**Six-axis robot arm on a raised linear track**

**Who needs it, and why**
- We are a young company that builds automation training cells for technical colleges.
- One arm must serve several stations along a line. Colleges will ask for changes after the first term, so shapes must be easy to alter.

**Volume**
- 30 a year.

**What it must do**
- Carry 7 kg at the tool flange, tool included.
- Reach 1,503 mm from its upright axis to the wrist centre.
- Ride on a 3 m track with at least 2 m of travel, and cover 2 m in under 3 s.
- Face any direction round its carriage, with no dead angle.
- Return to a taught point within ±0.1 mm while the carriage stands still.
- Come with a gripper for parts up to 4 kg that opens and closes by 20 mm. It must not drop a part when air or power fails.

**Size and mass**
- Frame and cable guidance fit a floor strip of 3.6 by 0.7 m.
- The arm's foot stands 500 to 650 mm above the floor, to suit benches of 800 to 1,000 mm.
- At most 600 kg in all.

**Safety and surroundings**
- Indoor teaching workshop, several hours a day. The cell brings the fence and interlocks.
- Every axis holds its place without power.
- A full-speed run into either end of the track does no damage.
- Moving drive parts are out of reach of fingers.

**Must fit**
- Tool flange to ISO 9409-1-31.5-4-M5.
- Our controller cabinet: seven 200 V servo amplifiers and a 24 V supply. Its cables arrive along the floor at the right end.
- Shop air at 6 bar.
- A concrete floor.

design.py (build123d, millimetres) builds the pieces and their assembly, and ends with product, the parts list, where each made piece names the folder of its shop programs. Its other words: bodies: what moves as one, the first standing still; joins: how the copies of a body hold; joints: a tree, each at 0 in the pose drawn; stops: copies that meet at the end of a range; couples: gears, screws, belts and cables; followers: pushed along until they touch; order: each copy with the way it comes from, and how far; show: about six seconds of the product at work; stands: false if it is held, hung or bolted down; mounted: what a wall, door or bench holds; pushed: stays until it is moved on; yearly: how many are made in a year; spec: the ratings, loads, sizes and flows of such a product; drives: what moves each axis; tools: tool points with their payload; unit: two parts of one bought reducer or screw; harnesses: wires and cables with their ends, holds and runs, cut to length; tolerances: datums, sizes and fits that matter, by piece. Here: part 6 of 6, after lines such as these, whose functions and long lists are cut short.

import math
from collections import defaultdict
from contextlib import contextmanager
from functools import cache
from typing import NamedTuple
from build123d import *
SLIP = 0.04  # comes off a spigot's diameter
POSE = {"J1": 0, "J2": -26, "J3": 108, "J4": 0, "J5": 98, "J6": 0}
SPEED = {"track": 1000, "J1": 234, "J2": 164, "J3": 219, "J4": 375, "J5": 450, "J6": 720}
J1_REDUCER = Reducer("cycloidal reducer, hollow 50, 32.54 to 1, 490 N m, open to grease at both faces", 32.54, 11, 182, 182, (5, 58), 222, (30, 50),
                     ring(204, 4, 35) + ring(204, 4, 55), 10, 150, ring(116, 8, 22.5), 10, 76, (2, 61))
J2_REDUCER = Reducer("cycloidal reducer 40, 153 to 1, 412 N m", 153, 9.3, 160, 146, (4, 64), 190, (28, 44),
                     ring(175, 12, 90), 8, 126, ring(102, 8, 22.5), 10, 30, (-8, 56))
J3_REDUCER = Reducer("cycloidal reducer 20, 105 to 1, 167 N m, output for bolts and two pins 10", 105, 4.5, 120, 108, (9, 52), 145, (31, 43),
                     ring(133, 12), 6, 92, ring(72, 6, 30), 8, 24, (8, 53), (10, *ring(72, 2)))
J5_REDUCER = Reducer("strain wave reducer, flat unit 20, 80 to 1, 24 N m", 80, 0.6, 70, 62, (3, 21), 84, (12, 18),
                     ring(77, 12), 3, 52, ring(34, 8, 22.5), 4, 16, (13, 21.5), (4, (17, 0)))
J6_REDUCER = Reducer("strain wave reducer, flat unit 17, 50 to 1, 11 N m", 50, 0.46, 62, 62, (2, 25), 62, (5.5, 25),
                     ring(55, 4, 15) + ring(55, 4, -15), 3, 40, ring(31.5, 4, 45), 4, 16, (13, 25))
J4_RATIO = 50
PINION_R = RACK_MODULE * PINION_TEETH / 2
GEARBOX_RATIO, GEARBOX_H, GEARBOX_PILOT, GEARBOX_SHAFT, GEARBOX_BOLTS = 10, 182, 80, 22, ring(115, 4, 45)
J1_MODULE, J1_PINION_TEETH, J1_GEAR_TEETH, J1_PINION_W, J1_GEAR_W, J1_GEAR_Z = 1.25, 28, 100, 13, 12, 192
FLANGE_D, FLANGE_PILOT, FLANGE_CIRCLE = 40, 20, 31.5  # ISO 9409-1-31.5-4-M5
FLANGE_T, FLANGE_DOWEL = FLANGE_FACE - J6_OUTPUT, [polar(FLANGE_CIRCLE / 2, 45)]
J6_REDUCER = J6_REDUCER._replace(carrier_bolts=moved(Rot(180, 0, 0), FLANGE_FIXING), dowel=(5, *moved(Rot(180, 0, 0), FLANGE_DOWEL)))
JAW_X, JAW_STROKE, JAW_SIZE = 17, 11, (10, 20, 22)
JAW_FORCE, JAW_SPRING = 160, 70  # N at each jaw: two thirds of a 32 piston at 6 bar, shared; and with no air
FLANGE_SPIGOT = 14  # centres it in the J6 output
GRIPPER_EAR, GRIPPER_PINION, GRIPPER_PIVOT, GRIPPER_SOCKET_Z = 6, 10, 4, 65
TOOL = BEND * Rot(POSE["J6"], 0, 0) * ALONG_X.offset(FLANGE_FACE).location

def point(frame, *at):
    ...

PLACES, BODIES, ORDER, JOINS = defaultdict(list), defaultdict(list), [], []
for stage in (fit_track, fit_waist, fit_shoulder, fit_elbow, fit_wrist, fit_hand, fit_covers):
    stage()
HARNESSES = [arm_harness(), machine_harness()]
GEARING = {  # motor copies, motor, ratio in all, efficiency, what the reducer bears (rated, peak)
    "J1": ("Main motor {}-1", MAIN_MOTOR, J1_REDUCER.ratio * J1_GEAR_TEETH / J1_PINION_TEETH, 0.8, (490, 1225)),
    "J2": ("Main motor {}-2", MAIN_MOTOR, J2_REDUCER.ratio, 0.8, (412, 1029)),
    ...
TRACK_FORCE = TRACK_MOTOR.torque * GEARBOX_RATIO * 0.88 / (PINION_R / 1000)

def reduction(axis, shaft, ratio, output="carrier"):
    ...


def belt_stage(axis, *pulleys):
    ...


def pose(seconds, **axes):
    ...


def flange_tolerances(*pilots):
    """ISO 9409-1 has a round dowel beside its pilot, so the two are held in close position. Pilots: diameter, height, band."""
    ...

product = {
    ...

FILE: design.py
    "couples": [
        {"follows": "track pinion", "drive": "track", "ratio": math.degrees(1 / PINION_R), "between": ["Track pinion-1", "Rack-1"]},
        {"follows": "track rotor", "drive": "track pinion", "ratio": GEARBOX_RATIO, "between": ["Gearbox sun shaft-1", "Gearbox output-1"], "unit": True},
        reduction("J1", "J1 input", -J1_REDUCER.ratio),
        {"follows": "J1 rotor", "drive": "J1 input", "ratio": -J1_GEAR_TEETH / J1_PINION_TEETH, "between": ["J1 pinion-1", "J1 centre gear-1"]},
        reduction("J2", "J2 rotor", -J2_REDUCER.ratio),
        reduction("J3", "J3 input", -J3_REDUCER.ratio),
        belt_stage("J3", "J3 motor pulley-1", "J3 reducer pulley-1"),
        reduction("J4", "J4 input", -J4_RATIO, "output"),
        belt_stage("J4", "J4 motor pulley-1", "J4 hollow pulley-1"),
        reduction("J5", "J5 input", J5_REDUCER.ratio),
        belt_stage("J5", "J5 motor pulley-1", "J5 reducer pulley-1"),
        reduction("J6", "J6 rotor", -J6_REDUCER.ratio),
        {"follows": "gripper pinion", "drive": "grip", "ratio": math.degrees(2 / GRIPPER_PINION), "between": ["Gripper pinion-1", "Gripper jaw-1"], "unit": True},
        {"follows": "second jaw", "drive": "gripper pinion", "ratio": math.radians(GRIPPER_PINION / 2), "between": ["Gripper jaw-2", "Gripper pinion-1"], "unit": True}],
    "drives": [
        {"joint": "track", "by": ["Track motor stator-1", "Track motor rotor-1"], "rated": round(TRACK_FORCE), "peak": round(3 * TRACK_FORCE), "speed": SPEED["track"], "brake": True},
        *({"joint": name, "by": [copies.format("stator"), copies.format("rotor")], "speed": SPEED[name], "brake": True,
           "rated": round(min(motor.torque * ratio * efficiency, rated), 1), "peak": round(min(3 * motor.torque * ratio * efficiency, peak), 1)}
          for name, (copies, motor, ratio, efficiency, (rated, peak)) in GEARING.items()),
        # The gripper's piston and closing spring, which are not drawn, lie in its body and push both jaws through the first; the air ports are on its guide
        {"joint": "grip", "by": ["Gripper guide-1", "Gripper jaw-1"], "rated": 2 * JAW_FORCE, "peak": 2 * JAW_FORCE, "speed": 60, "brake": False}],
    "tools": [{"on": "Tool flange-1", "at": point(TOOL), "payload_kg": 7}],
    "tolerances": {"Tool flange": flange_tolerances((FLANGE_SPIGOT - SLIP, -1, "h8"), (FLANGE_PILOT, FLANGE_T - 2, "H7")),
                   "Hand adapter": flange_tolerances((FLANGE_PILOT - SLIP, -2, "h8"))},
    "harnesses": HARNESSES,
    "order": ORDER,
    "show": [pose(1.3, track=-900, J1=-90, J2=10, J3=95, J5=75),
             pose(0.6, J2=24, J3=98, J5=58),
             pose(0.3, grip=JAW_STROKE),
             pose(0.7, J2=-10, J3=90, J4=60, J5=40),
             pose(1.3, track=260, J1=-70, J2=15, J3=85, J4=0, J5=80, J6=180),
             pose(0.6, J2=30, J3=88, J5=62),
             pose(0.3, grip=0),
             pose(1.2, track=0, **POSE)],
    "stands": False,  # it is anchored to the floor
    "mounted": [f"{piece}-{k + 1}" for piece in ("Foot plate", "Anchor stud") for k in range(len(PLACES[piece]))],
    "spec": {"grams": 500000, "mates": [["Tool flange-1", "PCD 31.5"]]},
}
